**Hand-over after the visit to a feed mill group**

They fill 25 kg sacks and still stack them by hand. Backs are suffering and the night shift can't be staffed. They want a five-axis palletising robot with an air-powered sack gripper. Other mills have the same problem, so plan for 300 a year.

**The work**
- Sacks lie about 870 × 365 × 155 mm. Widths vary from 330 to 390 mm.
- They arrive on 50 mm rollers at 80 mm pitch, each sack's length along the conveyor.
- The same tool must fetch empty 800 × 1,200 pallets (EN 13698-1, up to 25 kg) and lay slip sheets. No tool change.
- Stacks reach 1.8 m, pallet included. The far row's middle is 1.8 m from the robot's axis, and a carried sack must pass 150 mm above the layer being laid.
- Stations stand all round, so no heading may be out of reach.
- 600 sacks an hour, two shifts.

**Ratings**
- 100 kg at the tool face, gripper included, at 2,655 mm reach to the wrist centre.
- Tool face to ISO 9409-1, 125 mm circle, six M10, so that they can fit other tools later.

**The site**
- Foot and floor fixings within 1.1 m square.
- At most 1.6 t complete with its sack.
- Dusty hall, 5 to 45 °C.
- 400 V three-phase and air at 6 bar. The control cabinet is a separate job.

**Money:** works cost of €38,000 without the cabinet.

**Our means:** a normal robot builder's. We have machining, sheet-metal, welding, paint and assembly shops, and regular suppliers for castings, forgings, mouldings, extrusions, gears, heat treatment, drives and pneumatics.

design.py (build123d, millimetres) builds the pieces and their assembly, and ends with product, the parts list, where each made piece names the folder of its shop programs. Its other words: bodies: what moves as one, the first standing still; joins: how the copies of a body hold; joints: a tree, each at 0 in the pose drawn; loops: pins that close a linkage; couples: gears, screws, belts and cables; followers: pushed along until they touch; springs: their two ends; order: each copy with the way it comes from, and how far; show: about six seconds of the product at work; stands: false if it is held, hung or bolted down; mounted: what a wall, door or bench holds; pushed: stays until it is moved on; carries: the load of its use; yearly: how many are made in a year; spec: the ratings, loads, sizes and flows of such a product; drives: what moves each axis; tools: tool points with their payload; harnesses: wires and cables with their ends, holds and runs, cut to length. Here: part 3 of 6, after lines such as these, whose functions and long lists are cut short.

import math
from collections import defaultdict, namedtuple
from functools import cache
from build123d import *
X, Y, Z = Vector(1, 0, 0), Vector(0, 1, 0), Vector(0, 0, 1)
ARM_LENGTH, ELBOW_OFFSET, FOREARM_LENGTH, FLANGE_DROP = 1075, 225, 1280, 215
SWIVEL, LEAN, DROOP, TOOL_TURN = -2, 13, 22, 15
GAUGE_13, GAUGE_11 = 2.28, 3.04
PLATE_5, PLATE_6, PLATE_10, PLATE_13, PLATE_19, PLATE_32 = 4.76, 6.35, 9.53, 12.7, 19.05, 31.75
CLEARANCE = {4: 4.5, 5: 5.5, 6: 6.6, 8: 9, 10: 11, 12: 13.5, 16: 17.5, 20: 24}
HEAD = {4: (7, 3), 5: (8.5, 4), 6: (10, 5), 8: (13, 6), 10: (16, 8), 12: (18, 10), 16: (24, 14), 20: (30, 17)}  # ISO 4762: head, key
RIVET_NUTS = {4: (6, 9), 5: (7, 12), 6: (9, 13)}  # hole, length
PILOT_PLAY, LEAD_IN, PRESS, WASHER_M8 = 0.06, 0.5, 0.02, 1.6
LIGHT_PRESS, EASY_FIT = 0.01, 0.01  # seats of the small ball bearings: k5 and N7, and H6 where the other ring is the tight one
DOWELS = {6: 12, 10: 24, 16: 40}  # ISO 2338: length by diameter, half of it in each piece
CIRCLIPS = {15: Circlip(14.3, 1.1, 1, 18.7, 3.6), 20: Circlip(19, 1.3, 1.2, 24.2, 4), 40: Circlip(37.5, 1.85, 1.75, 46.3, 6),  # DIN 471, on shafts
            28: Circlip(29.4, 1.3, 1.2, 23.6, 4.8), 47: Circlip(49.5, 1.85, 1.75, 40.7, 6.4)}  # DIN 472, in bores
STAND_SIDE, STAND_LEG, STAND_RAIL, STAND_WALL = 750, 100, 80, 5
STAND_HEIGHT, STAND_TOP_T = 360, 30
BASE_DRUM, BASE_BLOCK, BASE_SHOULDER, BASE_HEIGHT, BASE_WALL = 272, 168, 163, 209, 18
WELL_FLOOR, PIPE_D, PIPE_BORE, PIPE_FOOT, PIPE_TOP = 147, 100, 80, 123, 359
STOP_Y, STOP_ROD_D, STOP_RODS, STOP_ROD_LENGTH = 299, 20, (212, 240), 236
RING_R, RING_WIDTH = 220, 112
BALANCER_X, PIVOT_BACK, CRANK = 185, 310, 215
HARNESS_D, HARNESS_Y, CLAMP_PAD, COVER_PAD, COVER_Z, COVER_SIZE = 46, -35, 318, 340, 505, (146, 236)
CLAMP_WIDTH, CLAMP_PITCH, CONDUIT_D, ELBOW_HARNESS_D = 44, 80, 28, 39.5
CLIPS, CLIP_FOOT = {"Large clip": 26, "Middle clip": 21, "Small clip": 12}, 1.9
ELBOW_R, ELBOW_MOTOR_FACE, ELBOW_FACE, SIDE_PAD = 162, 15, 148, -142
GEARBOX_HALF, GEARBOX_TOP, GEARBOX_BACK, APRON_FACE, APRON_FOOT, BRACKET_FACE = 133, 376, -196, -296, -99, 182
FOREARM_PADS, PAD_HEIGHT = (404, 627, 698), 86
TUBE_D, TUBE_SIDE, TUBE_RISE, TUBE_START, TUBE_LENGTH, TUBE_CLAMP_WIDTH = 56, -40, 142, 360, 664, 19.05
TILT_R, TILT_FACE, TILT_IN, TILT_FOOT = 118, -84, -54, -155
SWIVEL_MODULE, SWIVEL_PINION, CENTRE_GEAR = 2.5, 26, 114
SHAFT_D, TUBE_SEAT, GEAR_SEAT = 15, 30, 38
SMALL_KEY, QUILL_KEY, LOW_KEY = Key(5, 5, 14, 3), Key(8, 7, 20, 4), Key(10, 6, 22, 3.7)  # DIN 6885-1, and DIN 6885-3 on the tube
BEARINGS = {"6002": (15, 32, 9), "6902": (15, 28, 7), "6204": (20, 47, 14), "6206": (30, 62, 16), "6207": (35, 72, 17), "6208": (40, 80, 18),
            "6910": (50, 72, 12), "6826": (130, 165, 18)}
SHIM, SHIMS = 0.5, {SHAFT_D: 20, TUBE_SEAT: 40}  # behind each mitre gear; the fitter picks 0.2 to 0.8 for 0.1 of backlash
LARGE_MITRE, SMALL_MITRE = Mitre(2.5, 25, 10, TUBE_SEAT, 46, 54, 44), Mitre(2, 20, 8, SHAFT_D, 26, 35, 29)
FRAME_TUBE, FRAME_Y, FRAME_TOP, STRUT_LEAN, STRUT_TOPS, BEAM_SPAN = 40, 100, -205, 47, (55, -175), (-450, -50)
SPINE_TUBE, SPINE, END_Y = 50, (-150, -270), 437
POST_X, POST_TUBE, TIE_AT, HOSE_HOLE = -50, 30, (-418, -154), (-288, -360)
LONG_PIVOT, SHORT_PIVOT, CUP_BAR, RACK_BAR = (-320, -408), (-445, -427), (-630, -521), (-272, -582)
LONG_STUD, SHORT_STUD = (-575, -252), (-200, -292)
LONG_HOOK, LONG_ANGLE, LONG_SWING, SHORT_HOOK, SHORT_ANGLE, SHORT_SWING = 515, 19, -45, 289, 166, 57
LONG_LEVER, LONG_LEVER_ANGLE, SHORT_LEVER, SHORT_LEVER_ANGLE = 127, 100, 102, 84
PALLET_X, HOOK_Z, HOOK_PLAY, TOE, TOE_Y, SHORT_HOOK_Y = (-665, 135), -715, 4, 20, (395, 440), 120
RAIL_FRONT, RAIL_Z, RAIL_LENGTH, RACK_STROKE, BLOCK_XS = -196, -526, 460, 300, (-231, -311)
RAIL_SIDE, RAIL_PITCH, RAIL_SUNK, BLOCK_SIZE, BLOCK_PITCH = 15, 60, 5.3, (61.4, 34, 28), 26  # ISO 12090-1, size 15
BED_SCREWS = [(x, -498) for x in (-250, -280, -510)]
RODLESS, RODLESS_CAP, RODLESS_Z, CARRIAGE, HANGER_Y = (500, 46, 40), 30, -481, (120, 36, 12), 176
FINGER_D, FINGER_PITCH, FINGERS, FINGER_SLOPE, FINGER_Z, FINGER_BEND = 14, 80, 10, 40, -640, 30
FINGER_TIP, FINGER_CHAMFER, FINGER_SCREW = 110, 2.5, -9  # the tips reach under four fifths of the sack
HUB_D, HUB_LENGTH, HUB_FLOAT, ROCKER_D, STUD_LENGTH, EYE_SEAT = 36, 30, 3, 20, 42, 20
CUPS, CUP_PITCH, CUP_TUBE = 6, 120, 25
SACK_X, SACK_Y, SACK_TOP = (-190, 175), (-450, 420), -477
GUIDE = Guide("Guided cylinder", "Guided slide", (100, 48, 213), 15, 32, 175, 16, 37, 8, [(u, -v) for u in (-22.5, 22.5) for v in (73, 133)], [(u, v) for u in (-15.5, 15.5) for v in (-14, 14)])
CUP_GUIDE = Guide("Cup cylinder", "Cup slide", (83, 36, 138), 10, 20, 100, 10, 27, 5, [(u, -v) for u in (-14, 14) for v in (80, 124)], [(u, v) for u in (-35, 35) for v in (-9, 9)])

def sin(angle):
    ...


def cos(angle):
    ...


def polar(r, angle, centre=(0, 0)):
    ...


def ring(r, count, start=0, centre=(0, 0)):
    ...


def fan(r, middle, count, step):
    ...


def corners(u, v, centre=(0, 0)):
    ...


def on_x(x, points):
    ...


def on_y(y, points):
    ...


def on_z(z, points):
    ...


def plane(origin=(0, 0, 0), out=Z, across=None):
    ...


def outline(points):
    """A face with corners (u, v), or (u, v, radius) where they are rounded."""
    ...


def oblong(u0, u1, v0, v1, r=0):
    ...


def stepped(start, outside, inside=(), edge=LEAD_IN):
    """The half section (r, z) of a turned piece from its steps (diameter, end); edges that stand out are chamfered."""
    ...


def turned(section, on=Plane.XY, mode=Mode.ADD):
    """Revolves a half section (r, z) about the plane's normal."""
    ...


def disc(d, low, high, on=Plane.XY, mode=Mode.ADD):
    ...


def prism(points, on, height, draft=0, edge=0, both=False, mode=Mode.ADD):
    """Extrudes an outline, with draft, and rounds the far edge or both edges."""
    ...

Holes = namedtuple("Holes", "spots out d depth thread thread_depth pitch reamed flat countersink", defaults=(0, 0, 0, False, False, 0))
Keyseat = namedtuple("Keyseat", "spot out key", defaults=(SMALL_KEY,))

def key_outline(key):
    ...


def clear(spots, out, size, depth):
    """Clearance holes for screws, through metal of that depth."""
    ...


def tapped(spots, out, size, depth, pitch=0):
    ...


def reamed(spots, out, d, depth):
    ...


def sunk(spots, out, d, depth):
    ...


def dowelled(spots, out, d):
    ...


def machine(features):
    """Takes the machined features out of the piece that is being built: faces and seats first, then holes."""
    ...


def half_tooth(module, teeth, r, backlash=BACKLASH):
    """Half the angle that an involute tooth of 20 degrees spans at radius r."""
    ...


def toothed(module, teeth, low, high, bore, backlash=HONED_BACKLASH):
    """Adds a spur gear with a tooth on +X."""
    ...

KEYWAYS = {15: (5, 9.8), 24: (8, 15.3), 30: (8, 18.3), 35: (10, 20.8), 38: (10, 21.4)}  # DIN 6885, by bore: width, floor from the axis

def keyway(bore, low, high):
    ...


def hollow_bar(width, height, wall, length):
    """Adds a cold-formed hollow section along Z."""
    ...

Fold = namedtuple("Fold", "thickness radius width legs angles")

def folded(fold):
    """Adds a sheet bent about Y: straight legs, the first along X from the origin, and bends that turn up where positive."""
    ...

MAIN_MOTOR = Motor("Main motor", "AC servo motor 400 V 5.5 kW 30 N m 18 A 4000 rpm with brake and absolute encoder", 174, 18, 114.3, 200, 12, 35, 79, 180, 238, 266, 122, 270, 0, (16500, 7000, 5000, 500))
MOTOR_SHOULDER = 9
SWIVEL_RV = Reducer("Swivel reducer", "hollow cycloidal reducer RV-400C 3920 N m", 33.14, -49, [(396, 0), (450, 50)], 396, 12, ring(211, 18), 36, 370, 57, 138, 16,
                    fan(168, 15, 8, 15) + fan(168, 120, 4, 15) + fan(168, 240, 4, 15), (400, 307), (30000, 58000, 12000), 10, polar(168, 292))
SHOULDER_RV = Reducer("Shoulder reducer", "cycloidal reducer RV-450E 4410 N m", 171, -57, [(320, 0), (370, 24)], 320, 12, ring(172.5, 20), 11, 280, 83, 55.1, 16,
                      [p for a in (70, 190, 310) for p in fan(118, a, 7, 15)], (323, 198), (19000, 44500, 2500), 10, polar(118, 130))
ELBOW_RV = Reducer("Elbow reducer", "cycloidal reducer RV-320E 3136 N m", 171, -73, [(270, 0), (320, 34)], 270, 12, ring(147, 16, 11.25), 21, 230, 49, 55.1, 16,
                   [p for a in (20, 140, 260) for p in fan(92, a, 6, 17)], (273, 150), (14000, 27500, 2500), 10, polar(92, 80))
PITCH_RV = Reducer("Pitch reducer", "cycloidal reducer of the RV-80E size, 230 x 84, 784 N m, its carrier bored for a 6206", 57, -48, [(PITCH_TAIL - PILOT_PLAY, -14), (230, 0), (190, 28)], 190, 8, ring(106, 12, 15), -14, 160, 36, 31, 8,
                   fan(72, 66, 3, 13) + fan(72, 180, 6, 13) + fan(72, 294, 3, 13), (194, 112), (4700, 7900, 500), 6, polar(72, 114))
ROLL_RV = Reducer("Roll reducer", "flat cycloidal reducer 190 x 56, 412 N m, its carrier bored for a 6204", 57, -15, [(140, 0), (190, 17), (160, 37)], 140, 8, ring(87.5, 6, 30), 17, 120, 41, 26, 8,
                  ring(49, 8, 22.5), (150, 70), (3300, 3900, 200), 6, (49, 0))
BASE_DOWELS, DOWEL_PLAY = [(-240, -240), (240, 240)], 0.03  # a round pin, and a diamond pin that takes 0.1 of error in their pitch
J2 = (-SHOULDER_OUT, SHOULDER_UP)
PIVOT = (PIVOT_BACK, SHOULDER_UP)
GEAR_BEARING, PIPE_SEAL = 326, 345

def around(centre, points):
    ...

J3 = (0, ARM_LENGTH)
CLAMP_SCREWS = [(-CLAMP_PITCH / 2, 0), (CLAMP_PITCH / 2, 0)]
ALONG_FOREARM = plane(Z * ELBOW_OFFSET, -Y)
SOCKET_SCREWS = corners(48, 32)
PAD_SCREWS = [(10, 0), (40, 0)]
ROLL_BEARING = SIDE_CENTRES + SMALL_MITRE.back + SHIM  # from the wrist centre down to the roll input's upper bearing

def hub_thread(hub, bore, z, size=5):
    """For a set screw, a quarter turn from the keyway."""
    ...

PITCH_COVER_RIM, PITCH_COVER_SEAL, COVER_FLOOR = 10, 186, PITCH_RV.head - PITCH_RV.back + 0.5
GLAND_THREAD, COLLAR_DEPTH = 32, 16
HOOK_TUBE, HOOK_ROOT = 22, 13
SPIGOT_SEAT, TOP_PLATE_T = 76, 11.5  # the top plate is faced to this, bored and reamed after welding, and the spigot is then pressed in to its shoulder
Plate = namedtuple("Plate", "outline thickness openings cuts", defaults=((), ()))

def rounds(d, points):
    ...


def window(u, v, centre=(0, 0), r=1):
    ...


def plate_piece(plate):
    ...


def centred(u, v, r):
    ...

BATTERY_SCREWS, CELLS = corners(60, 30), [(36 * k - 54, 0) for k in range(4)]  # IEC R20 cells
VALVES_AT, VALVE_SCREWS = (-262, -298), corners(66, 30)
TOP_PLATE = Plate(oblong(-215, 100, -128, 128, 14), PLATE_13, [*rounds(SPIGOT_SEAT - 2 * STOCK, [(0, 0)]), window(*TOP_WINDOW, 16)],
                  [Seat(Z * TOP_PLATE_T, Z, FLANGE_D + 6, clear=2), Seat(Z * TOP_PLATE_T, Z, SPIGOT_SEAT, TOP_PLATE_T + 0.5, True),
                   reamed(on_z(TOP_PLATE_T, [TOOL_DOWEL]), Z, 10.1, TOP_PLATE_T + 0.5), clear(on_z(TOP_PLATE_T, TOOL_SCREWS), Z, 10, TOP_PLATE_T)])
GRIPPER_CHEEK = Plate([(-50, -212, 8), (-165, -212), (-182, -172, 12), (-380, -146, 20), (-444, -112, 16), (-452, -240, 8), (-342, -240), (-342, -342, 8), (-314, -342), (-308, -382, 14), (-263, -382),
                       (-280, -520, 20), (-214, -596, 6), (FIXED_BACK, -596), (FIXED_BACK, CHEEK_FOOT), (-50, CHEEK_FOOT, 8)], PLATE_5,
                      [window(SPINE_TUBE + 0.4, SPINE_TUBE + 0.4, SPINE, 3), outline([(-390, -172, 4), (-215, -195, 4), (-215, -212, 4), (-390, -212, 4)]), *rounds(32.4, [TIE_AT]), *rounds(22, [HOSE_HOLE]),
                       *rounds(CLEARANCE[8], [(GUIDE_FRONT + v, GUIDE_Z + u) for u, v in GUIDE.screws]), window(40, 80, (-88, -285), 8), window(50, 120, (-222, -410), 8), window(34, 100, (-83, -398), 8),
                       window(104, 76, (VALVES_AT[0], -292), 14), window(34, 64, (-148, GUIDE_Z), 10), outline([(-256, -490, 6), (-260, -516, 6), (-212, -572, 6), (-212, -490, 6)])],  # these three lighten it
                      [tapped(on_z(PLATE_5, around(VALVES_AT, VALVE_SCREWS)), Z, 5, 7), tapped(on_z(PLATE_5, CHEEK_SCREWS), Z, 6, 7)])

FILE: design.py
END_PLATE = Plate([(-116, -236, 10), (-184, -236, 10), (-226, -290), (-310, -312, 30), (-484, -298, 30), (-584, -226, 16), (-612, -266, 16), (-502, -348, 30), (-391, -356, 6), (-472, -412, 24),
                   (-536, -484, 10), (-536, -520, 14), (-486, -520, 14), (-486, -480, 8), (-298, -480, 8), (-298, -520, 10), (-262, -538), (-226, -538), (-214, -600, 6), (-186, -600, 6), (-186, -420), (-116, -304, 10)], PLATE_6,
                  [outline([(-344, -366, 5), (-344, -428, 8), (-322, -460, 5), (-424, -460, 8), (-414, -418)]),
                   outline([(-296, -346, 6), (-186, -324, 6), (-220, -414), (-220, -472, 6), (-254, -468, 8), (-296, -412)]), *rounds(16, [LONG_STUD, SHORT_STUD]),
                   *rounds(CLEARANCE[8], BED_SCREWS)],
                  [reamed(on_z(PLATE_6, [LONG_PIVOT, SHORT_PIVOT]), Z, 23, PLATE_6 + 1)])
CRANK_LEVER = Plate([(-22, -22, 20), (LONG_LEVER + 14, -13, 12), (LONG_LEVER + 14, 13, 12), (-22, 22, 20)], PLATE_10, rounds(ROCKER_D + 0.4, [(0, 0)]),
                    [tapped(on_z(PLATE_10, [(LONG_LEVER, 0), (SHORT_LEVER, 0)]), Z, 10, 13)])
RAIL_Y, RAIL_BACK, RODLESS_BACK = END_Y - PLATE_13, RAIL_FRONT - RAIL_LENGTH, RAIL_FRONT - RODLESS[0]
RAIL_SCREWS, BLOCK_SCREWS = [(-20 - RAIL_PITCH * k, 0) for k in range(8)], corners(BLOCK_PITCH / 2, BLOCK_PITCH / 2)
RACK_ARM_Y, RODLESS_Y, CARRIAGE_X = RAIL_Y - BLOCK_SIZE[2], HANGER_Y + PLATE_5 + RODLESS[2] / 2, RAIL_FRONT - (RODLESS[0] - RACK_STROKE) / 2
CARRIAGE_FACE, CARRIAGE_SCREWS = RODLESS_Y + RODLESS[2] / 2 + CARRIAGE[2], [(-25, 0), (25, 0)]
DRIVER_PIN_D, DRIVER_PIN_LENGTH = 8, 12  # ISO 7379
DRIVER_Y = CARRIAGE_FACE + (DRIVER_PIN_LENGTH - PLATE_10) / 2
END_CAP_SCREWS = [[(x, v) for v in (-10, 10)] for x in (-12, 12 - RODLESS[0])]
BAR_SIZE = (40, 30)
BAR_WINDOW = Pos(*RACK_BAR) * Rot(0, 0, -FINGER_SLOPE) * window(BAR_SIZE[0] + 0.2, BAR_SIZE[1] + 0.2, r=0.2)
FINGER_WAY, ARM_RIM = Vector(*polar(1, -FINGER_SLOPE)), 16
RAIL_BED = Plate([(RAIL_FRONT, -486, 4), (-298, -486, 6), (-312, -510, 14), (-486, -510, 8), (-492, -486, 6), (-530, -486, 6), (-540, -514, 14), (RAIL_BACK, -514, 4), (RAIL_BACK, -538, 4),
                  (-486, -545), (RAIL_FRONT, -545, 4)], PLATE_13, (),
                 [tapped(on_z(PLATE_13, BED_SCREWS), Z, 8, 15), tapped(on_z(PLATE_13, around((RAIL_FRONT, RAIL_Z), RAIL_SCREWS)), Z, 4, 14)])
ARM_SCREWS = [p for x in BLOCK_XS for p in around((x, RAIL_Z), BLOCK_SCREWS)]
ARM_GRIP = Vector(RACK_BAR) + FINGER_WAY * (BAR_SIZE[0] / 2 + ARM_RIM)  # on the arm's slanting edge: a set screw here jams the bar in its window
RACK_ARM = Plate([(-208, -506, 5), (-334, -506, 8), (-396, -539, 5), (-315, -622, 20), *((*polar(s, 90 - FINGER_SLOPE, tuple(ARM_GRIP)), 16) for s in (-22, 56))], PLATE_19,
                 [BAR_WINDOW, outline([(-362, -552, 4), (-312, -604, 4), (-312, -552, 4)])],
                 [clear(on_z(PLATE_19, ARM_SCREWS), Z, 4, PLATE_19), tapped([ARM_GRIP + Z * PLATE_19 / 2], FINGER_WAY, 6, ARM_RIM + 2)])
# Each driver is fast on the bar and floats on two shoulder screws in upright slots, so its carriage bears no moment and no side load
DRIVER_RIM = 12
DRIVER_GRIP = Vector(RACK_BAR) + FINGER_WAY * (BAR_SIZE[0] / 2 + DRIVER_RIM)
RACK_DRIVER = Plate([(-335, -465, 6), (-258, -465, 6), *((*polar(s, 90 - FINGER_SLOPE, tuple(DRIVER_GRIP)), 10) for s in (25, -25)), (-308, -584, 10), (-308, -504, 8), (-335, -497, 6)], PLATE_10,
                    [BAR_WINDOW, *(window(DRIVER_PIN_D + 0.25, 12, spot, 4) for spot in around((CARRIAGE_X, RODLESS_Z), CARRIAGE_SCREWS)),
                     outline([(-297, -498, 6), (-262, -498, 6), (-251, -547, 6), (-297, -547, 6)])],
                    [tapped([DRIVER_GRIP + Z * PLATE_10 / 2], FINGER_WAY, 5, DRIVER_RIM + 2)])
# Upright slots in the hangers let each cylinder be set parallel to the rails
FRONT_SLOTS, REAR_SLOTS = ([window(CLEARANCE[5], 9.5, spot, 2.7) for spot in around((RAIL_FRONT, RODLESS_Z), screws)] for screws in END_CAP_SCREWS)
SPINE_BACK, SPINE_UNDER = SPINE[0] - SPINE_TUBE / 2, SPINE[1] - SPINE_TUBE / 2
FRONT_HANGER = Plate([(-129, SPINE_UNDER), (SPINE_BACK, SPINE_UNDER), (SPINE_BACK, -256), (-190, -256, 6), (-196, -340, 20), (-222, -380, 20), (-222, -504, 5), (-194, -504, 5), (-194, -440, 30), (-129, -315, 10)], PLATE_5,
                     [*FRONT_SLOTS, outline([(-180, -314, 6), (-186, -392, 5), (-146, -314, 6)])])
REAR_HANGER = Plate([(RODLESS_BACK - 2, -504, 5), (RODLESS_BACK + 26, -504, 5), (RODLESS_BACK + 26, -440, 30), (-546, -244, 19), (-583, -221, 19), (RODLESS_BACK - 2, -430, 30)], PLATE_5,
                    [*REAR_SLOTS, *rounds(25.3, [LONG_STUD]), outline([(-598, -274, 6), (-673, -404, 4), (-664, -409, 4), (-584, -283, 6)])])
LONG_END, SHORT_END = polar(LONG_HOOK, LONG_ANGLE + LONG_SWING, LONG_PIVOT), polar(SHORT_HOOK, SHORT_ANGLE + SHORT_SWING, SHORT_PIVOT)
SHORT_SHANK, LONG_SHANK = PALLET_X[0] - HOOK_PLAY, PALLET_X[1] + HOOK_PLAY
HOOK = Plate([*(polar(HOOK_TUBE / 2, LONG_ANGLE + LONG_SWING + a, LONG_END) for a in (90, -90)), (LONG_SHANK, -646), (LONG_SHANK, HOOK_Z), (LONG_SHANK + 14, HOOK_Z), (LONG_SHANK + 24, -632, 10)], PLATE_6)
HOOK_TOE = Plate([(PALLET_X[1] - TOE, TOE_Y[0], 4), (LONG_SHANK + 18, TOE_Y[0], 8), (LONG_SHANK + 18, 470, 2), (LONG_SHANK, 470, 2), (LONG_SHANK, TOE_Y[1], 3), (PALLET_X[1] - TOE, TOE_Y[1], 4)], PLATE_6)
SHORT_HOOK_PLATE = Plate([(-639, -606, 17), (-680, -606, 17), (SHORT_SHANK - 16, HOOK_Z - 12, 8), (PALLET_X[0] + TOE, HOOK_Z - 6, 2), (PALLET_X[0] + TOE, HOOK_Z, 1), (SHORT_SHANK, HOOK_Z, 2),
                          (SHORT_SHANK, -642, 3), (-639, -642, 17)], PLATE_6, rounds(HOOK_TUBE + 0.3, [SHORT_END]))
CUP_PAD_Z = CUP_BAR[1] + CUP_TUBE / 2
CUP_GUIDE_AT = (CUP_BAR[0], CUP_PAD_Z + PLATE_5 + CUP_GUIDE.plate)
HANGER_SCREWS = around(CUP_GUIDE_AT, [(u, -v) for u, v in CUP_GUIDE.screws])
CUP_PAD = Plate(centred(84, 32, 4), PLATE_5, rounds(CLEARANCE[5], CUP_GUIDE.plate_screws))
CUP_HANGER = Plate([(-655, -426, 6), (-605, -426, 6), (-605, -360, 20), (-546, -240, 19), (-586, -222, 19), (-655, -360, 20)], PLATE_5,
                   rounds(25.3, [LONG_STUD]) + rounds(CLEARANCE[5], HANGER_SCREWS))
CUP_BAR_CAP = Plate(centred(CUP_TUBE - 2, CUP_TUBE - 2, 5), GAUGE_11)
MOVING_WIDTH, STRIP_WIDTH, STRIP_PITCH = 550, 11, 88
STRIP_SCREWS = [(STRIP_WIDTH / 2, STRIP_PITCH * k) for k in range(-3, 4)]  # their tips pass beside the plate blocks
EDGE_STRIP = Plate(oblong(0, STRIP_WIDTH, -MOVING_WIDTH / 2, MOVING_WIDTH / 2, 1), GAUGE_11, rounds(CLEARANCE[4], STRIP_SCREWS))
TOP_PAD = Plate(oblong(-40, 138, -100, 100, 24), PLATE_10, [window(*size, (u, side * v), 12) for size, u, v in (((74, 70), 81, 45), ((50, 40), 3, 60)) for side in (-1, 1)],
                [Holes(on_z(0, [(v, u) for u, v in GUIDE.plate_screws]), -Z, 9, 11, countersink=18)])


def make_top_plate():
    return plate_piece(TOP_PLATE)


def make_gripper_cheek():
    return plate_piece(GRIPPER_CHEEK)


def make_end_plate():
    return plate_piece(END_PLATE)

def make_lever():
    return plate_piece(CRANK_LEVER)


def make_rack_arm():
    return plate_piece(RACK_ARM)


def make_rail_bed():
    return plate_piece(RAIL_BED)


def make_rack_driver():
    return plate_piece(RACK_DRIVER)


def make_front_hanger():
    return plate_piece(FRONT_HANGER)


def make_rear_hanger():
    return plate_piece(REAR_HANGER)


def make_hook():
    return plate_piece(HOOK)


def make_hook_toe():
    return plate_piece(HOOK_TOE)


def make_short_hook():
    return plate_piece(SHORT_HOOK_PLATE)


def make_cup_bar_cap():
    return plate_piece(CUP_BAR_CAP)


def make_cup_pad():
    return plate_piece(CUP_PAD)


def make_cup_hanger():
    return plate_piece(CUP_HANGER)


def make_edge_strip():
    return plate_piece(EDGE_STRIP)


def make_top_pad():
    return plate_piece(TOP_PAD)


# ================================================================ Bent sheet
def clamp_fold(d):
    foot, side = CLAMP_MIDDLE - 2 * GAUGE_13 - d / 2, d - 3 * GAUGE_13
    return Fold(GAUGE_13, GAUGE_13, CLAMP_WIDTH, [foot, side, d - 2 * GAUGE_13, side, foot], [90, -90, -90, 90])


CLAMP_MIDDLE = 22 + 2 * GAUGE_13 + HARNESS_D / 2
CLAMP_FOLD, ELBOW_CLAMP_FOLD = clamp_fold(HARNESS_D), clamp_fold(ELBOW_HARNESS_D)
CLAMP_CUTS = [clear(on_z(GAUGE_13, around((CLAMP_MIDDLE, 0), CLAMP_SCREWS)), Z, 6, GAUGE_13)]
CHEEK_Y = FRAME_Y + FRAME_TUBE / 2 + PLATE_5
GUIDE_Y = CHEEK_Y + GUIDE.size[1] / 2
MOVING_FOLD, MOVING_EDGE = Fold(PLATE_5, 6, MOVING_WIDTH, [72, 40, 72], [20, -20]), 34
MOVING_CUTS = [clear(on_z(PLATE_5, [(MOVING_EDGE + u, y + v) for y in (-GUIDE_Y, GUIDE_Y) for u, v in GUIDE.plate_screws]), Z, 8, PLATE_5), tapped(on_z(PLATE_5, STRIP_SCREWS), Z, 4, 7)]
FIXED_FOLD = Fold(GAUGE_13, 4, 2 * END_Y, [150, 30], [90])


def bent_piece(fold, cuts=()):
    with BuildPart() as piece:
        folded(fold)
        machine(cuts)
    return piece.part


def make_harness_clamp():
    return bent_piece(CLAMP_FOLD, CLAMP_CUTS)


def make_elbow_clamp():
    return bent_piece(ELBOW_CLAMP_FOLD, CLAMP_CUTS)


def make_moving_plate():
    return bent_piece(MOVING_FOLD, MOVING_CUTS)


def make_fixed_plate():
    return bent_piece(FIXED_FOLD)


# ================================================================ Sawn pieces, along Z: width, height (0 if round), wall, length, holes, mitres
Bar = namedtuple("Bar", "width height wall length cuts mitres", defaults=((), (0, 0)))
HUB_STEP = STUD_LENGTH - PLATE_10 - HUB_LENGTH / 2  # from a frame plate to the middle of the hub beside it
# Two hubs locate each hook shaft at the near end plate; the far hub stands clear, whatever the welded frame's width.
OUTER_HUB_Y, INNER_HUB_Y = END_Y + PLATE_6 + HUB_STEP, END_Y - HUB_STEP
HOOK_YS = (-OUTER_HUB_Y, OUTER_HUB_Y + HUB_FLOAT)
ROCKER_HALF, RACK_HALF, CUP_HALF, TIE_HALF, BLOCK_LENGTH = 486, 398, 340, 150, 85
FINGER_YS = [FINGER_PITCH * (k - (FINGERS - 1) / 2) for k in range(FINGERS)]
CUP_YS = [CUP_PITCH * (k - (CUPS - 1) / 2) for k in range(CUPS)]
VACUUM_Y, JUNCTION_Y, SENSOR_Y = -260, -215, 260
LEG = Bar(STAND_LEG, STAND_LEG, STAND_WALL, STAND_HEIGHT - STAND_TOP_T - PLATE_19)
RAIL = Bar(STAND_LEG - 4 * STAND_WALL, STAND_RAIL, STAND_WALL, STAND_SIDE - 2 * STAND_LEG)
BEAM = Bar(FRAME_TUBE, FRAME_TUBE, 2, BEAM_SPAN[1] - BEAM_SPAN[0])
SPINE_BAR = Bar(SPINE_TUBE, SPINE_TUBE, 2, 2 * END_Y, [
    clear([Vector(-SPINE_TUBE / 2, 0, END_Y + u) for u, _ in GUIDE.screws[::2]], -X, 8, SPINE_TUBE),
    Holes([Vector(-SPINE_TUBE / 2, 0, END_Y + u) for u, _ in GUIDE.screws[::2]], -X, 14, 6),  # the heads pass the near wall
    Holes([Vector(0, SPINE_TUBE / 2, END_Y - JUNCTION_Y + u) for u in (-54, 54)], Y, RIVET_NUTS[5][0], 5),
    Holes([Vector(SPINE_TUBE / 2, 0, END_Y - SENSOR_Y + u) for u in (-12, 12)], X, RIVET_NUTS[4][0], 5)])
ROCKER = Bar(ROCKER_D, 0, 3, 2 * ROCKER_HALF, [Holes([Vector(0, ROCKER_D / 2, ROCKER_HALF - y) for y in (*HOOK_YS, -INNER_HUB_Y)], Y, 6, ROCKER_D + 1)])
# Each finger stands unwelded in a reamed hole, where a screw draws its tail up, and can be changed by itself
FINGER_BAR = Bar(*BAR_SIZE, 0, 2 * RACK_HALF, [clear([Vector(FINGER_SCREW, BAR_SIZE[1] / 2, RACK_HALF + y) for y in FINGER_YS], Y, 6, 10),
                                               reamed([Vector(BAR_SIZE[0] / 2, 0, RACK_HALF + y) for y in FINGER_YS], X, FINGER_D + DOWEL_PLAY, BAR_SIZE[0] + 1)])
MANIFOLD = Bar(CUP_TUBE, CUP_TUBE, 3, 2 * CUP_HALF, [tapped([Vector(0, -CUP_TUBE / 2, CUP_HALF + y) for y in CUP_YS], -Y, 10, 5, 1), tapped([Vector(0, CUP_TUBE / 2, CUP_HALF - VACUUM_Y)], Y, 10, 5, 1)])
LONG_ARM, SHORT_ARM = Bar(HOOK_TUBE, 0, 2, LONG_HOOK - HOOK_ROOT), Bar(HOOK_TUBE, 0, 2, SHORT_HOOK - HOOK_ROOT, mitres=(0, 45))
HOOK_BAR = Bar(HOOK_TUBE, 0, 2, HOOK_YS[1] - HOOK_YS[0], mitres=(-45, 45))
CROSS_TUBE, TIE_TUBE = Bar(25, 0, 1.5, 2 * END_Y), Bar(32, 0, 2, 2 * TIE_HALF)
POST = Bar(POST_TUBE, POST_TUBE, 2, ((STRUT_TOPS[0] - POST_X) * cos(STRUT_LEAN) - FRAME_TUBE / 2) / sin(STRUT_LEAN), mitres=(0, STRUT_LEAN - 90))
CONDUIT_TUBE = Bar(TUBE_D, 0, 3, TUBE_LENGTH)
STOP_ROD = Bar(STOP_ROD_D, 0, 0, STOP_ROD_LENGTH)
BRACKET_SPACER = Bar(20, 0, 5, BRACKET_FACE - ELBOW_FACE)
PLATE_BLOCK = Bar(60, 45, 0, BLOCK_LENGTH, [clear(on_z(BLOCK_LENGTH, GUIDE.plate_screws), Z, 8, BLOCK_LENGTH), Holes([Z * BLOCK_LENGTH], Z, 24, BLOCK_LENGTH + 1)])  # drilled hollow


def sawn_piece(bar):
    with BuildPart() as piece:
        if not bar.height:
            turned(oblong(bar.width / 2 - bar.wall if bar.wall else 0, bar.width / 2, -bar.width, bar.length + bar.width))
        elif bar.wall:
            with Locations((0, 0, -bar.width)):
                hollow_bar(*bar[:3], bar.length + 2 * bar.width)
        else:
            prism(centred(bar.width, bar.height, 0), Plane.XY.offset(-1), bar.length + 2)
        for z, mitre, keep in zip((0, bar.length), bar.mitres, (Keep.TOP, Keep.BOTTOM)):
            split(bisect_by=Plane((0, 0, z), z_dir=(-sin(mitre), 0, cos(mitre))), keep=keep)
        machine(bar.cuts)
    return piece.part


def make_stand_leg():
    return sawn_piece(LEG)


def make_stand_rail():
    return sawn_piece(RAIL)


def make_stop_rod():
    return sawn_piece(STOP_ROD)


def make_beam():
    return sawn_piece(BEAM)


def make_spine():
    return sawn_piece(SPINE_BAR)


def make_rocker_shaft():
    return sawn_piece(ROCKER)


def make_finger_bar():
    return sawn_piece(FINGER_BAR)


def make_cup_bar():
    return sawn_piece(MANIFOLD)


def make_long_hook_arm():
    return sawn_piece(LONG_ARM)


def make_short_hook_arm():
    return sawn_piece(SHORT_ARM)


def make_hook_bar():
    return sawn_piece(HOOK_BAR)


def make_cross_tube():
    return sawn_piece(CROSS_TUBE)


def make_tie_tube():
    return sawn_piece(TIE_TUBE)


def make_strut_post():
    return sawn_piece(POST)


def make_conduit_tube():
    return sawn_piece(CONDUIT_TUBE)


def make_bracket_spacer():
    return sawn_piece(BRACKET_SPACER)


def make_plate_block():
    return sawn_piece(PLATE_BLOCK)


STRUT_LENGTH = (-FRAME_TOP - TOP_PLATE_T) / cos(STRUT_LEAN)
STRUT_CLIP = Vector(0, -FRAME_TUBE / 2, 150)
STRUT_CUTS = [Holes([STRUT_CLIP], -Y, RIVET_NUTS[6][0], 5)]


def make_strut():
    with BuildPart() as strut:
        with Locations((0, 0, -FRAME_TUBE)):
            hollow_bar(FRAME_TUBE, FRAME_TUBE, BEAM.wall, STRUT_LENGTH + 2 * FRAME_TUBE)
        mitre = Vector(-sin(STRUT_LEAN), 0, cos(STRUT_LEAN))
        split(bisect_by=Plane((0, 0, 0), z_dir=mitre), keep=Keep.TOP)
        split(bisect_by=Plane((0, 0, STRUT_LENGTH), z_dir=mitre), keep=Keep.BOTTOM)
        machine(STRUT_CUTS)
    return strut.part


FINGER_TAIL = BAR_SIZE[0] / 2
FINGER_CUTS = [tapped([Vector(FINGER_SCREW, FINGER_D / 2, 0)], Y, 6, FINGER_D + 2)]
FINGER_CORNER = FINGER_BEND * sin(FINGER_SLOPE / 2) / cos(FINGER_SLOPE / 2)
FINGER_SHANK = (RACK_BAR[1] - FINGER_Z) / sin(FINGER_SLOPE)
FINGER_REACH = FINGER_TIP - RACK_BAR[0] - FINGER_SHANK * cos(FINGER_SLOPE)


def make_finger():
    with BuildPart() as finger:
        with BuildLine():
            FilletPolyline((-FINGER_TAIL, 0), (FINGER_SHANK, 0), polar(FINGER_REACH, FINGER_SLOPE, (FINGER_SHANK, 0)), radius=FINGER_BEND)
        with BuildSketch(Plane.YZ.offset(-FINGER_TAIL)):
            Circle(FINGER_D / 2)
        sweep()
        chamfer(finger.faces().filter_by(GeomType.PLANE).edges(), FINGER_CHAMFER)
        machine(FINGER_CUTS)
    return finger.part


SADDLE_DROP, SADDLE_SLIT, SADDLE_SCREW = TUBE_RISE - PAD_HEIGHT, 4, Vector(12, 45, TUBE_CLAMP_WIDTH / 2)
TUBE_CLAMP_CUTS = [clear([Vector(u - TUBE_SIDE, -SADDLE_DROP, TUBE_CLAMP_WIDTH / 2) for u, _ in PAD_SCREWS], -Y, 6, 10), clear([SADDLE_SCREW], X, 6, 10), tapped([SADDLE_SCREW - X * 2 * SADDLE_SCREW.X], -X, 6, 12)]


def tube_clamp_profile():
    with BuildSketch() as profile:
        Circle(TUBE_D / 2 + 10)
        add([outline(oblong(-20, 50 - TUBE_SIDE, -SADDLE_DROP, 10 - SADDLE_DROP, 2)), outline(oblong(-20, 20, 5 - SADDLE_DROP, 0)), outline(oblong(-SADDLE_SCREW.X, SADDLE_SCREW.X, 0, 54, 3))])
        Circle(TUBE_D / 2, mode=Mode.SUBTRACT)
        Rectangle(SADDLE_SLIT, 60, align=(Align.CENTER, Align.MIN), mode=Mode.SUBTRACT)
    return profile.face()


def make_tube_clamp():
    with BuildPart() as clamp:
        extrude(tube_clamp_profile(), TUBE_CLAMP_WIDTH, dir=Z)
        machine(TUBE_CLAMP_CUTS)
    return clamp.part


RING_SCREW = Vector(SADDLE_SCREW.X, 42, PLATE_13 / 2)
TUBE_RING_CUTS = [clear([RING_SCREW], X, 6, 10), tapped([RING_SCREW - X * 2 * RING_SCREW.X], -X, 6, 12)]


def tube_ring_profile():
    """A split ring on each end of the conduit tube."""
    with BuildSketch() as profile:
        Circle(TUBE_D / 2 + 8)
        add(outline(oblong(-RING_SCREW.X, RING_SCREW.X, 0, 50, 3)))
        Circle(TUBE_D / 2, mode=Mode.SUBTRACT)
        Rectangle(SADDLE_SLIT, 60, align=(Align.CENTER, Align.MIN), mode=Mode.SUBTRACT)
    return profile.face()


def make_tube_ring():
    with BuildPart() as split_ring:
        extrude(tube_ring_profile(), PLATE_13, dir=Z)
        machine(TUBE_RING_CUTS)
    return split_ring.part


def make_tube_plug(bar):
    return make_round(-6, [(bar.width - 2 * bar.wall + 2 * PRESS, 0), (bar.width, 2)])


def make_rivet_nut(size):
    hole, length = RIVET_NUTS[size]
    return make_round(-length, [(hole, 0)], [(size, 0)])


def hexagon(across_flats):
    return ring(across_flats / 2 / cos(30), 6)


def octagon(side, r=5):
    a, b = side / 2, side * 0.18
    return [(*p, r) for p in ((a, -b), (a, b), (b, a), (-b, a), (-a, b), (-a, -b), (-b, -a), (b, -a))]


def seal_groove(bore, z):
    """A face groove for an O-ring of 2 mm cord."""
    turned(oblong(bore / 2 - 0.4, bore / 2 + 2.4, z - 1.5, z + 1.5), mode=Mode.SUBTRACT)


def fitted_key(bore, low, high):
    width, floor = KEYWAYS[bore]
    prism(oblong(-width / 2 + 0.02, width / 2 - 0.02, low, high, width / 2 - 0.1), plane(out=X), floor - 0.3)


def motor_sockets(m):
    """The mouths of the power and encoder sockets, and the way they face."""
    out, aside = Vector(*polar(1, m.socket)), Vector(*polar(m.aside, m.socket + 90))  # aside: clear of the driver's way to a flange screw
    return out * (m.side / 2 + 14) + aside - Z * (m.stator + m.brake) / 2, out * (m.side * 0.44 + 10) + aside - Z * (m.brake + m.cap) / 2, out


def make_motor(m):
    with BuildPart() as stator:
        prism(centred(m.side, m.side, m.side / 9), plane(out=-Z), m.flange)
        prism(octagon(m.side - 1), plane(out=-Z), m.stator)
        turned(stepped(-1, [(m.pilot - PILOT_PLAY, 5)]))
        turned(stepped(-m.stator, [(m.side * 0.56 + 1, -m.flange - 8), (m.shaft + 5.1, 6)], edge=0), mode=Mode.SUBTRACT)
        seal_groove(m.seal, 0)
        machine([clear(on_z(-m.flange, ring(m.circle / 2, 4, 45)), -Z, m.screw, m.flange)])
    return stator.part


def make_motor_rotor(m):
    with BuildPart() as rotor:
        turned(stepped(-m.cap + 8, [(m.side * 0.3, -m.cap + 11), (12, -m.brake + 14), (m.side * 0.6, -m.brake + 22), (m.shaft + 5, -m.stator + 1), (m.side * 0.56, -m.flange - 8.2),
                                    (m.shaft + 5, MOTOR_SHOULDER), (m.shaft - PRESS, m.shaft_length)]))
        fitted_key(m.shaft, MOTOR_SHOULDER + 5, m.shaft_length - 4)
        machine([tapped([Z * m.shaft_length], Z, 8, 20)])
    return rotor.part


def make_motor_brake(m):
    mouth, _, out = motor_sockets(m)
    with BuildPart() as brake:
        prism(octagon(m.side - 1), plane(-Z * m.stator, -Z), m.brake - m.stator, edge=3)
        prism(centred(34, 34, 4), plane(mouth - out * 10, -out, Z), 22)
        disc(24, 0, 12, plane(mouth, -out, Z))
        turned(stepped(-m.brake, [(12.1, -m.brake + 13.8), (m.side * 0.6 + 2, -m.brake + 22.2), (m.shaft + 5.1, -m.stator)], edge=0), mode=Mode.SUBTRACT)
    return brake.part


def make_motor_encoder(m):
    _, mouth, out = motor_sockets(m)
    with BuildPart() as cap:
        prism(octagon(m.side * 0.88, 12), plane(-Z * m.brake, -Z), m.cap - m.brake, edge=5)
        disc(14, 0, 24, plane(mouth, -out, Z))
        disc(m.side * 0.7, -m.cap + 4, -m.brake, mode=Mode.SUBTRACT)
    return cap.part


def carrier_cuts(rv):
    return [tapped(on_z(rv.face, rv.carrier_holes), Z, rv.carrier_screw, 2 * rv.carrier_screw + 2)]


def make_reducer_case(rv):
    top, wall = rv.case[-1][1], rv.back
    with BuildPart() as case:
        turned(stepped(rv.back, [(d - PILOT_PLAY * (d == rv.pilot), z) for d, z in rv.case], [(rv.carrier + 0.1, rv.back + 8), (rv.carrier + 10.1, top - 8), (rv.carrier + 0.1, top)], LEAD_IN if rv is PITCH_RV else 1))
        if rv in (SHOULDER_RV, ELBOW_RV, PITCH_RV):
            turned(oblong(rv.bore / 2 + 0.5, rv.carrier / 2 + 2, wall, wall + 1.5))
            machine([sunk(on_z(wall, ring(rv.carrier / 3, 4)), -Z, rv.carrier / 4, 2)])
        seal_groove(rv.seals[0], 0)
        if rv is PITCH_RV:
            seal_groove(PITCH_COVER_SEAL, rv.head)
        machine([clear(on_z(top, rv.holes), Z, rv.screw, top - rv.back)])
        if rv.screw == 12:
            machine([sunk(on_z(top, rv.holes), Z, 19, top - rv.head)])
    return case.part


def make_reducer_carrier(rv):
    top = rv.case[-1][1]
    bores = {PITCH_RV.name: [(38, PITCH_BEARING - 1.5), (54, PITCH_BEARING), (62 - PRESS, rv.face)],
             ROLL_RV.name: [(27, rv.face - 15.5), (38, rv.face - 14), (47 - LIGHT_PRESS, rv.face)],
             SWIVEL_RV.name: [(rv.bore, 4), (rv.bore + 8, 14), (rv.bore, rv.face)]}.get(rv.name, [(rv.bore, rv.face)])
    with BuildPart() as carrier:
        turned(stepped(rv.back + 2, [(rv.carrier - PILOT_PLAY, rv.back + 8.05), (rv.carrier + 10, top - 8.05), (rv.carrier - PILOT_PLAY, rv.face)], bores))
        for bore in rv.seals[1:]:
            seal_groove(bore, rv.face)
        machine([*carrier_cuts(rv), dowelled(on_z(rv.face, [rv.dowel_at]), Z, rv.dowel)])
        if rv in (SHOULDER_RV, ELBOW_RV, PITCH_RV):
            machine([sunk(on_z(rv.face, ring(41, 3)), Z, 12, rv.face - rv.back)])  # the grease's way past the crankshafts
    return carrier.part


INPUT_SUNK = 10  # a draw bolt through the shoulder's and the elbow's input gear pulls it against the shoulder of the motor's shaft
PITCH_BEARING, PITCH_INPUT_KEY, ROLL_INPUT_KEY = -TILT_FACE - LARGE_MITRE.back - SHIM - BEARINGS["6206"][2], 41, -38


def make_reducer_input(rv):
    d = rv.bore - 0.1
    journal = [(d, 4.05), (d + 8, 13.95)]
    with BuildPart() as gear:
        if rv is SWIVEL_RV:
            bore, _, width = BEARINGS["6826"]
            shoulder = GEAR_BEARING - BASE_HEIGHT
            turned(stepped(-40, [*journal, (d, shoulder), (bore, shoulder + width)], [(PIPE_D + 12, shoulder + width)]))
            toothed(SWIVEL_MODULE, CENTRE_GEAR, 87, 115, PIPE_D + 24)
        elif rv is PITCH_RV:
            turned(stepped(rv.back - 9, [(SHAFT_D, rv.back), (20, rv.back + 1.5), (d, 8), (36, PITCH_BEARING), (TUBE_SEAT + LIGHT_PRESS, 54)]))
            machine([Keyseat(Vector(TUBE_SEAT / 2, 0, PITCH_INPUT_KEY), X, QUILL_KEY)])
        elif rv is ROLL_RV:
            shoulder = TILT_FOOT + ROLL_BEARING
            turned(stepped(-48, [(SHAFT_D, shoulder), (20, shoulder + 14), (d, rv.face - 14), (20, rv.face)]))
            machine([Keyseat(Vector(SHAFT_D / 2, 0, ROLL_INPUT_KEY), X)])
        else:
            start = MOTOR_SHOULDER - (RING_WIDTH if rv is SHOULDER_RV else ELBOW_FACE - ELBOW_MOTOR_FACE)
            turned(stepped(start, [(d, rv.face - INPUT_SUNK)], [(CLEARANCE[8], rv.face - INPUT_SUNK)]))
            disc(MAIN_MOTOR.shaft, start, start + 73, mode=Mode.SUBTRACT)
            keyway(MAIN_MOTOR.shaft, start, start + 70)
    return gear.part


def make_mitre_gear(g):
    """A stock straight mitre gear: apex at the origin, hub toward +Z, a tooth and the keyway on +X."""
    cone, virtual = g.module * g.teeth / 2 / sin(45), g.teeth / cos(45)
    toe, pitch_r = 1 - g.face / cone, g.module * virtual / 2
    point = lambda h, f=1: (f * (cone + h) * sin(45), f * (cone - h) * cos(45))
    top, root, bore = g.module, -1.25 * g.module, g.bore / 2 - PRESS / 2 * (g.bore == SHAFT_D)

    def gap(f):
        flank = [polar(pitch_r + h, 180 / virtual - half_tooth(g.module, virtual, pitch_r + h) + 0.1) for h in (root, -0.6 * top, 0, 0.55 * top, 1.1 * top)]
        return Wire.make_polygon([(point(u - pitch_r, f)[0], side * v * f, point(u - pitch_r, f)[1]) for side in (1, -1) for u, v in flank[::side]])

    heel = point(root - 2)
    with BuildPart() as gear:
        turned([(bore, point(root - 1, toe)[1]), point(root - 1, toe), point(top, toe), point(top), heel, (g.hub / 2, heel[1]), (g.hub / 2, g.back - 1),
                (bore + 2.7, g.back - 1), (bore + 2.7, g.back), (bore, g.back)])
        with PolarLocations(0, g.teeth, 180 / g.teeth):
            add(Solid.make_loft([gap(toe - 0.05), gap(1.05)], True), mode=Mode.SUBTRACT)
        keyway(g.bore, 0, g.back)
        machine([hub_thread(g.hub, g.bore, g.screw)])
    return gear.part


def make_bearing_ring(number, outer):
    """The outer ring takes in the balls, which run in the inner ring's groove."""
    bore, outside, width = BEARINGS[number]
    race = (bore + 0.32 * (outside - bore)) / 2
    r, back = (race + 0.05, outside / 2) if outer else (race, bore / 2)
    with BuildPart() as race_ring:
        turned([(back, 0), (r, 0), (r, 0.3 * width), (r - 0.15 * width, 0.5 * width, 0.25 * width), (r, 0.7 * width), (r, width), (back, width)])
    return race_ring.part


def make_round(start, outside, inside=()):
    """Seals, bushes, pins, washers, cells and the like."""
    with BuildPart() as part:
        turned(stepped(start, outside, inside, 0.3))
    return part.part


# A diamond pin clocks each piece that a pilot centres, and leaves their distance free
DIAMOND_LANDS, DIAMOND_PLAY = {6: 1, 10: 2, 16: 3}, 0.05


def make_diamond_pin(d, play=0):
    """Its upper half is smaller by the play, and relieved to two lands, on +Y and -Y."""
    length, land = DOWELS[d], DIAMOND_LANDS[d] / 2
    with BuildPart() as pin:
        turned(stepped(0, [(d + LIGHT_PRESS, length / 2), (d - play, length)] if play else [(d, length)], edge=0.3))
        for side in (-1, 1):
            prism([(side * u, v) for u, v in ((land, -d / 2), (d, -d / 2), (d, d / 2), (land, d / 2), (0.4 * d, 0))], Plane.XY.offset(length / 2), length, mode=Mode.SUBTRACT)
    return pin.part


def make_pipe_bushing():
    with BuildPart() as bushing:
        turned([(PIPE_BORE / 2 + 0.1, -20, 1), (PIPE_BORE / 2 + 0.1, 0), (PIPE_D / 2 - 1, 0), (PIPE_D / 2 - 1, 8, 3), (PIPE_BORE / 2 - 3, 8, 8), (PIPE_BORE / 2 - 3, -20, 1)])
    return bushing.part


def make_o_ring(bore):
    with BuildPart() as seal:
        Torus(bore / 2 + 1, 1)
    return seal.part


def make_screw(size, length):
    head, key = HEAD[size]
    with BuildPart() as screw:
        turned([(0, -length), (size / 2 - 0.6, -length), (size / 2, 0.6 - length), (size / 2, 0), (head / 2, 0), (head / 2, 0.9 * size), (head / 2 - 0.1 * size, size), (0, size)])
        prism(hexagon(key), plane(Z * size, -Z), 0.55 * size, mode=Mode.SUBTRACT)
    return screw.part


def make_pad_screw():
    with BuildPart() as screw:
        turned([(0, -20), (4, -20), (4, -4.96), (8.96, 0), (0, 0)])
        prism(hexagon(5), plane(out=-Z), 3, mode=Mode.SUBTRACT)
    return screw.part


def make_cable_clip(d):
    """A rubber-lined clip round a bundle along Y, screwed down at the origin."""
    with BuildPart() as clip:
        loop = plane((d / 2 + 9, 0, d / 2 + 2), Y)
        disc(d + 4, -8, 8, loop)
        prism(oblong(-7, d / 2 + 9, -8, 8), Plane.XY, CLIP_FOOT)
        disc(d, -8, 8, loop, Mode.SUBTRACT)
        machine([clear([Z * 2], Z, 6, 2)])
    return clip.part


def make_socket_head(start, steps, key):
    """Shoulder screws and screw plugs."""
    with BuildPart() as screw:
        turned(stepped(start, steps))
        prism(hexagon(key), plane(Z * steps[-1][1], -Z), 4, mode=Mode.SUBTRACT)
    return screw.part


def make_hex_fitting(start, steps, bore, flats, height):
    """Nuts, nipples, glands and air fittings: a hexagon stands on z = 0."""
    with BuildPart() as fitting:
        turned(stepped(start, steps))
        prism(hexagon(flats), Plane.XY, height)
        disc(bore, start, steps[-1][1], mode=Mode.SUBTRACT)
    return fitting.part


GLAND_OUTLET = plane(Z * 30, Y)


def make_conduit_gland():
    with BuildPart() as gland:
        add(make_hex_fitting(-11, [(GLAND_THREAD, 0), (40, 20)], CONDUIT_D, 46, 9))
        with Locations(GLAND_OUTLET.origin):
            Sphere(23)
        disc(36, 0, 38, GLAND_OUTLET)
        disc(CONDUIT_D, -11, 38, mode=Mode.SUBTRACT)
        disc(CONDUIT_D - 2, -6, 38, GLAND_OUTLET, Mode.SUBTRACT)
    return gland.part


def make_key(size, cut=0):
    """cut: so much is taken off one end, which leaves it square."""
    with BuildPart() as key:
        prism(key_outline(size), Plane.XY.offset(-size.sunk), size.height)
        if cut:
            split(bisect_by=plane(Y * (cut - size.length / 2), Y), keep=Keep.TOP)
    return key.part


def make_shim(d):
    with BuildPart() as shim:
        turned(oblong(d / 2 + 0.05, SHIMS[d] / 2, 0, SHIM))
    return shim.part


def make_circlip(d):
    """It tapers toward its gap, and ends in two lugs for the pliers."""
    c = CIRCLIPS[d]
    shift = (c.groove - c.rim) / 10
    with BuildPart() as clip:
        for (size, x), mode in zip(sorted([(c.groove, 0), (c.rim + 2 * shift, shift)], reverse=True), (Mode.ADD, Mode.SUBTRACT)):
            disc(size, 0, c.thickness, plane(X * x), mode)
        prism([(0, 0), polar(d, -8), polar(d, 8)], Plane.XY, c.thickness, mode=Mode.SUBTRACT)
        r = c.groove / 2 - math.copysign(0.52 * c.lug, shift)
        for spot in fan(r, 0, 2, 16 + math.degrees(0.8 * c.lug / r)):
            disc(0.96 * c.lug, 0, c.thickness, plane(spot))
            disc(0.42 * c.lug, 0, c.thickness, plane(spot), Mode.SUBTRACT)
    return clip.part


def make_panel_socket(s):
    with BuildPart() as socket:
        prism(centred(43, s.screws + 10, 4), Plane.XY, 4)
        prism(centred(43, s.screws - 10, 5), Plane.XY, 29)
        prism(centred(34, s.screws - 25, 2), plane(out=-Z), 14)
        prism(centred(35, s.screws - 19, 3), Plane.XY.offset(18), 11, mode=Mode.SUBTRACT)
        machine([clear(on_z(4, corners(16, s.screws / 2)), Z, 4, 4)])
    return socket.part


def make_battery_box():
    with BuildPart() as box:
        prism(centred(160, 72, 5), Plane.XY, 3)
        prism(centred(151, 43, 4), plane(out=-Z), 62)
        machine([sunk(on_z(3, CELLS), Z, 34.6, 61.5), clear(on_z(3, BATTERY_SCREWS), Z, 4, 3)])
    return box.part


def make_battery_lid():
    with BuildPart() as lid:
        prism(centred(160, 72, 5), Plane.XY, 4, edge=2)
        machine([clear(on_z(4, BATTERY_SCREWS), Z, 4, 4)])
    return lid.part


TOOL_PORT = Vector(-72, 0, 24)


def make_tool_socket():
    with BuildPart() as socket:
        prism(centred(110, 78, 6), Plane.XY, 4)
        prism(centred(84, 54, 8), Plane.XY, 44, 3, 4)
        turned(stepped(0, [(34, 14), (28, 34)]), plane(TOOL_PORT, X))
        machine([clear(on_z(4, SOCKET_SCREWS), Z, 5, 4)])
    return socket.part


CYLINDER_D, CYLINDER_CLOSED, CYLINDER_STROKE = 46, 232, 100
PISTON = (51, 71)  # its faces when the rod is in: its magnet runs between the caps


def cylinder_eye():
    disc(28, -EYE_SEAT / 2 + 0.2, EYE_SEAT / 2 - 0.2)
    disc(12.1, -EYE_SEAT, EYE_SEAT, mode=Mode.SUBTRACT)


def make_cylinder():
    """Along X from the rear eye."""
    with BuildPart() as barrel:
        turned(stepped(8, [(18, 26), (CYLINDER_D, 196)], edge=1), plane(out=X))
        turned(stepped(PISTON[0] - 1, [(40.1, PISTON[1] + CYLINDER_STROKE), (14.1, 197)], edge=0), plane(out=X), Mode.SUBTRACT)
        cylinder_eye()
    return barrel.part


CAP_PORT, CAP_PLACES = tapped([Vector(14, 34, 0)], Y, 10, 8, 1), (26, 168)


def make_cylinder_cap():
    with BuildPart() as cap:
        prism(centred(54, 54, 8), plane(out=X), 28, edge=1, both=True)
        disc(16, 0, 8, plane(CAP_PORT.spots[0], -Y))
        disc(CYLINDER_D, 0, 28, plane(out=X), Mode.SUBTRACT)
        machine([CAP_PORT])
    return cap.part


SWITCH, SLOT_DEPTH, SLOT_INSET, SWITCH_LEAD = (28, 5), 4, 14, Vector(10, 0, 2)  # end switches
BAND_LEAD, BAND_WIDTH, BAND_GAUGE = Vector(10, 31, 0), 8, 0.5
SWITCH_SENSES = 8  # from its middle toward its tip; on a barrel the tips point at the caps
BAND_PLACES = [Pos(X * (sum(PISTON) / 2 + out)) * Rot(0, turn, 0) * Pos(X * SWITCH_SENSES) for out, turn in ((0, 0), (CYLINDER_STROKE, 180))]


def make_slot_switch():
    """It lies along X in a cylinder's slot, whose mouth is z = 0."""
    with BuildPart() as switch:
        prism(centred(*SWITCH, 1), Plane.XY.offset(-SLOT_DEPTH), SLOT_DEPTH + SWITCH_LEAD.Z)
    return switch.part


def make_band_switch():
    """It lies on a barrel along X."""
    with BuildPart() as switch:
        prism(centred(SWITCH[0], BAND_WIDTH, 1), plane(out=Y), BAND_LEAD.Y)
        disc(CYLINDER_D, -SWITCH[0], SWITCH[0], plane(out=X), Mode.SUBTRACT)
    return switch.part


def make_switch_band():
    """It closes round barrel and switch; its lock is left off."""
    with BuildPart() as band:
        for gauge, mode in ((BAND_GAUGE, Mode.ADD), (0, Mode.SUBTRACT)):
            disc(CYLINDER_D + 2 * gauge, -BAND_WIDTH / 2, BAND_WIDTH / 2, plane(out=X), mode)
            prism(centred(BAND_WIDTH, BAND_WIDTH + 2 * gauge, 0), plane(out=Y), BAND_LEAD.Y + gauge, mode=mode)
    return band.part

def make_cylinder_rod():
    """Along -X from the rod's eye."""
    with BuildPart() as rod:
        turned(stepped(PISTON[0] - CYLINDER_CLOSED, [(40, PISTON[1] - CYLINDER_CLOSED), (14, -32), (19, -8)]), plane(out=X))
        cylinder_eye()
    return rod.part


def guide_cuts(g):
    return [tapped([Vector(u, side * g.size[1] / 2, v) for u, v in g.screws], Y * side, g.screw, 2 * g.screw) for side in (-1, 1)]


def guide_ports(g):
    return [Vector(g.size[0] / 2 + 14, 0, z) for z in (-18, 18 - g.size[2])]


def make_guided_cylinder(g):
    """Its front face is z = 0."""
    width, height, length = g.size
    with BuildPart() as block:
        prism(centred(width, height, 4), plane(out=-Z), length)
        for port in guide_ports(g):
            prism(centred(12, 12, 2), plane(port, -X), 15)
        for u, v in corners(width / 2 - SLOT_INSET, height / 2):
            prism(oblong(u - SWITCH[1] / 2, u + SWITCH[1] / 2, v - SLOT_DEPTH, v + SLOT_DEPTH), plane(out=-Z), length, mode=Mode.SUBTRACT)
        machine([sunk([X * k * g.rod_pitch for k in (-1, 0, 1)], Z, g.rod + 0.1, length - 3), *guide_cuts(g)])
        disc(g.bore, 3 - length, 15 + g.stroke - length, mode=Mode.SUBTRACT)
    return block.part


def slide_cuts(g):
    rod_screws = tapped([Vector(k * g.rod_pitch, g.size[1] / 2 - 1, g.plate / 2) for k in (-1, 0, 1)], Y, 6, 10)
    return [tapped(on_z(g.plate, g.plate_screws), Z, g.screw, g.plate), *[rod_screws] * (g is GUIDE)]


def make_guided_slide(g):
    """The back of its end plate is z = 0."""
    width, height, length = g.size
    with BuildPart() as slide:
        prism(centred(width - 2, height - 2, 4), Plane.XY, g.plate)
        machine(slide_cuts(g))
        for k in (-1, 0, 1):
            disc(g.rod, 5 - length, 1, plane(X * k * g.rod_pitch))
        disc(g.bore - 0.1, 5 - length, 15 - length)
    return slide.part


# A rodless cylinder lies along -X from its front end, with its carriage on -Z. Its threads are in its solid end caps, and the front cap has both ports, on either side.
RODLESS_CUTS = [tapped(on_z(RODLESS[2] / 2, screws), Z, 5, 10) for screws in END_CAP_SCREWS]
CARRIAGE_CUTS = [tapped(on_z(-RODLESS[2] / 2 - CARRIAGE[2], CARRIAGE_SCREWS), -Z, 6, 13)]
RODLESS_PORTS = [Vector(-21, 0, z) for z in (-11, 5)]
BLOCK_CUTS = [tapped(on_z(BLOCK_SIZE[2], BLOCK_SCREWS), Z, 4, 7)]


def carriage_track(length, play, start, mode):
    under = -RODLESS[2] / 2
    half = [(6 + play, under - 2), (6 + play, under + 5 - play), (14 + play, under + 5 - play), (14 + play, under + 12 + play)]
    prism([*half, *((-u, v) for u, v in half[::-1])], plane(X * start, X), length, mode=mode)


def make_rack_cylinder():
    (length, width, height), travel = RODLESS, RACK_STROKE + CARRIAGE[0]
    with BuildPart() as barrel:
        prism(centred(width, height - 1, 5), plane(-X * length, X), length)
        for side in (-1, 1):
            prism(centred(2 * SLOT_DEPTH, SWITCH[1], 0), plane((-length, side * width / 2, 0), X), length, mode=Mode.SUBTRACT)
        for start in (-length, -RODLESS_CAP):
            prism(centred(width, height, 2), plane(X * start, X), RODLESS_CAP)
        for port in RODLESS_PORTS:
            disc(11, -width / 2 - 2, width / 2 + 2, plane(port, Y))
        carriage_track(travel, 0.03, -(length + travel) / 2, Mode.SUBTRACT)
        machine(RODLESS_CUTS)
    return barrel.part


def make_rack_carriage():
    with BuildPart() as carriage:
        prism(centred(*CARRIAGE[:2], 3), Plane.XY.offset(-RODLESS[2] / 2 - CARRIAGE[2]), CARRIAGE[2] - 1)
        carriage_track(CARRIAGE[0], 0, -CARRIAGE[0] / 2, Mode.ADD)
        machine(CARRIAGE_CUTS)
    return carriage.part


def rail_section(play):
    half = [(RAIL_SIDE / 2 + play - waist, v) for waist, v in ((0, 0), (0, 4), (2, 6), (2, 8.5), (0, 10.5), (0, RAIL_SIDE + play))]
    return [*half, *((-u, v) for u, v in half[::-1])]


def make_ball_rail():
    """Along -X from its front end, on z = 0."""
    with BuildPart() as rail:
        prism(rail_section(0), plane(-X * RAIL_LENGTH, X), RAIL_LENGTH)
        machine([clear(on_z(RAIL_SIDE, RAIL_SCREWS), Z, 4, RAIL_SIDE), sunk(on_z(RAIL_SIDE, RAIL_SCREWS), Z, 7.5, RAIL_SUNK)])
    return rail.part


def make_rail_block():
    length, width, height = BLOCK_SIZE
    with BuildPart() as block:
        prism(oblong(-width / 2, width / 2, 4.3, height, 1), plane(-X * length / 2, X), length)
        prism(rail_section(0.02), plane(-X * length / 2, X), length, mode=Mode.SUBTRACT)
        machine(BLOCK_CUTS)
    return block.part


VALVE_FOOT, VALVE_PITCH = 7, 17
MODULE_PORTS = tapped([Vector(u, 37, 19) for u in (48, 12)], Y, 10, 9, 1)  # the top clamp's regulator, and the supply port
VALVE_SOCKET, SILENCER = Vector(-22, 45, 19), Vector(-47, 37, 19)
THROTTLES = [(-38, 39), (-38, 50)]  # their screws, in each valve's lower end, set a motion's speed each way
# Each station's outlets. The ejector has a valve of its own, and a valve for two cylinders has each of its outlets twice
STATIONS = {"ejector": (-24,), "cup lift": (-8, 8), "finger rack": (-24, -8, 8, 24), "long hooks": (8, 24), "short hooks": (-24, 24), "side plate": (-24, -8, 8, 24), "top clamp": (-24, -8)}
VALVE_PORTS = {name: [Vector(VALVE_PITCH * (k - 3), v, 66) for v in outlets] for k, (name, outlets) in enumerate(STATIONS.items())}


def make_valve_block():
    with BuildPart() as block:
        prism(centred(146, 76, 4), Plane.XY, VALVE_FOOT)
        prism(centred(120, 74, 3), Plane.XY, 30)
        for ports in VALVE_PORTS.values():
            prism(centred(VALVE_PITCH - 1.5, 70, 2), plane(X * ports[0].X), 58, edge=1)
            extrude([Pos(port) * Face(Wire.make_circle(5.5)) for port in ports], 10, dir=-Z)
        for spot in [spot for name, ports in VALVE_PORTS.items() if name != "ejector" for spot in on_x(ports[0].X, THROTTLES)]:
            disc(7, 0, 4, plane(spot, Y))
        disc(12, 0, 10, plane(VALVE_SOCKET, -Y))
        turned(stepped(-1, [(10, 3), (14, 26)], edge=1), plane(SILENCER, Y))
        machine([clear(on_z(VALVE_FOOT, VALVE_SCREWS), Z, 5, VALVE_FOOT), MODULE_PORTS])
    return block.part


def make_valve_module(knob):
    """The regulator, or the non-return valve with its pressure monitor."""
    with BuildPart() as module:
        turned(stepped(-7, [(10, 0), (17, 22 + knob)]))
        prism(hexagon(19), Plane.XY, 22)
    return module.part


JUNCTION_TOP = 62
# The M8 sockets of each motion's two end switches, and the way they face
INPUTS = {"long hooks": (on_y(-49, [(-10, 29), (10, 29)]), -Y), "short hooks": (on_y(-49, [(-11, 15), (11, 15)]), -Y), "finger rack": (on_x(-28, [(-32, 12), (-16, 12)]), -X),
          "cup lift": (on_x(-28, [(-32, 28), (-16, 28)]), -X), "side plate": (on_x(28, [(-32, 20), (-16, 20)]), X), "top clamp": (on_x(28, [(16, 28), (32, 28)]), X)}


def make_junction_box():
    with BuildPart() as box:
        prism(centred(40, 124, 5), Plane.XY, 4)
        prism(centred(50, 92, 6), Plane.XY.offset(3), 35, edge=3)
        turned(stepped(30, [(36, 50), (32, JUNCTION_TOP)]))
        for spots, out in INPUTS.values():
            for spot in spots:
                disc(8, 0, 4, plane(spot, -out))
        machine([clear(on_z(4, [(0, -54), (0, 54)]), Z, 5, 4)])
    return box.part


def make_sack_sensor():
    with BuildPart() as sensor:
        prism(oblong(-17, 17, -40, 8, 3), Plane.XY, 12)
        machine([clear(on_z(12, [(-12, 0), (12, 0)]), Z, 4, 12)])
    return sensor.part


def make_suction_cup():
    with BuildPart() as cup:
        turned([(2, -6), (5, -6), (5, 0), (9, 0), (9, 8), (14, 12), (14, 18), (8, 24), (10, 32), (28, 55), (25, 55), (6, 34), (2, 34)])
    return cup.part


def make_sack():
    half, depth = (SACK_X[1] - SACK_X[0]) / 2, (SACK_TOP - FINGER_Z - FINGER_D / 2) / 2
    with BuildPart() as sack:
        prism(oblong(-half, half, -depth, depth, 48), plane(Y * SACK_Y[0], Y), SACK_Y[1] - SACK_Y[0], edge=36, both=True)
    return sack.part


BASE = Pos(0, 0, STAND_HEIGHT)
TURRET = BASE * Rot(0, 0, SWIVEL)
ARM = TURRET * Pos(0, *J2) * Rot(-LEAN, 0, 0)
ELBOW = ARM * Pos(0, *J3) * Rot(LEAN + DROOP, 0, 0)
FOREARM = ELBOW * ALONG_FOREARM.location
NECK = ELBOW * Pos(0, -FOREARM_LENGTH, ELBOW_OFFSET)
TILT = NECK * Rot(-DROOP, 0, 0)
TOOL = TILT * Pos(0, 0, -FLANGE_DROP) * Rot(0, 0, TOOL_TURN)
ROD_LINE = Vector(0, *polar(CRANK, -LEAN, J2)) - Vector(0, *PIVOT)
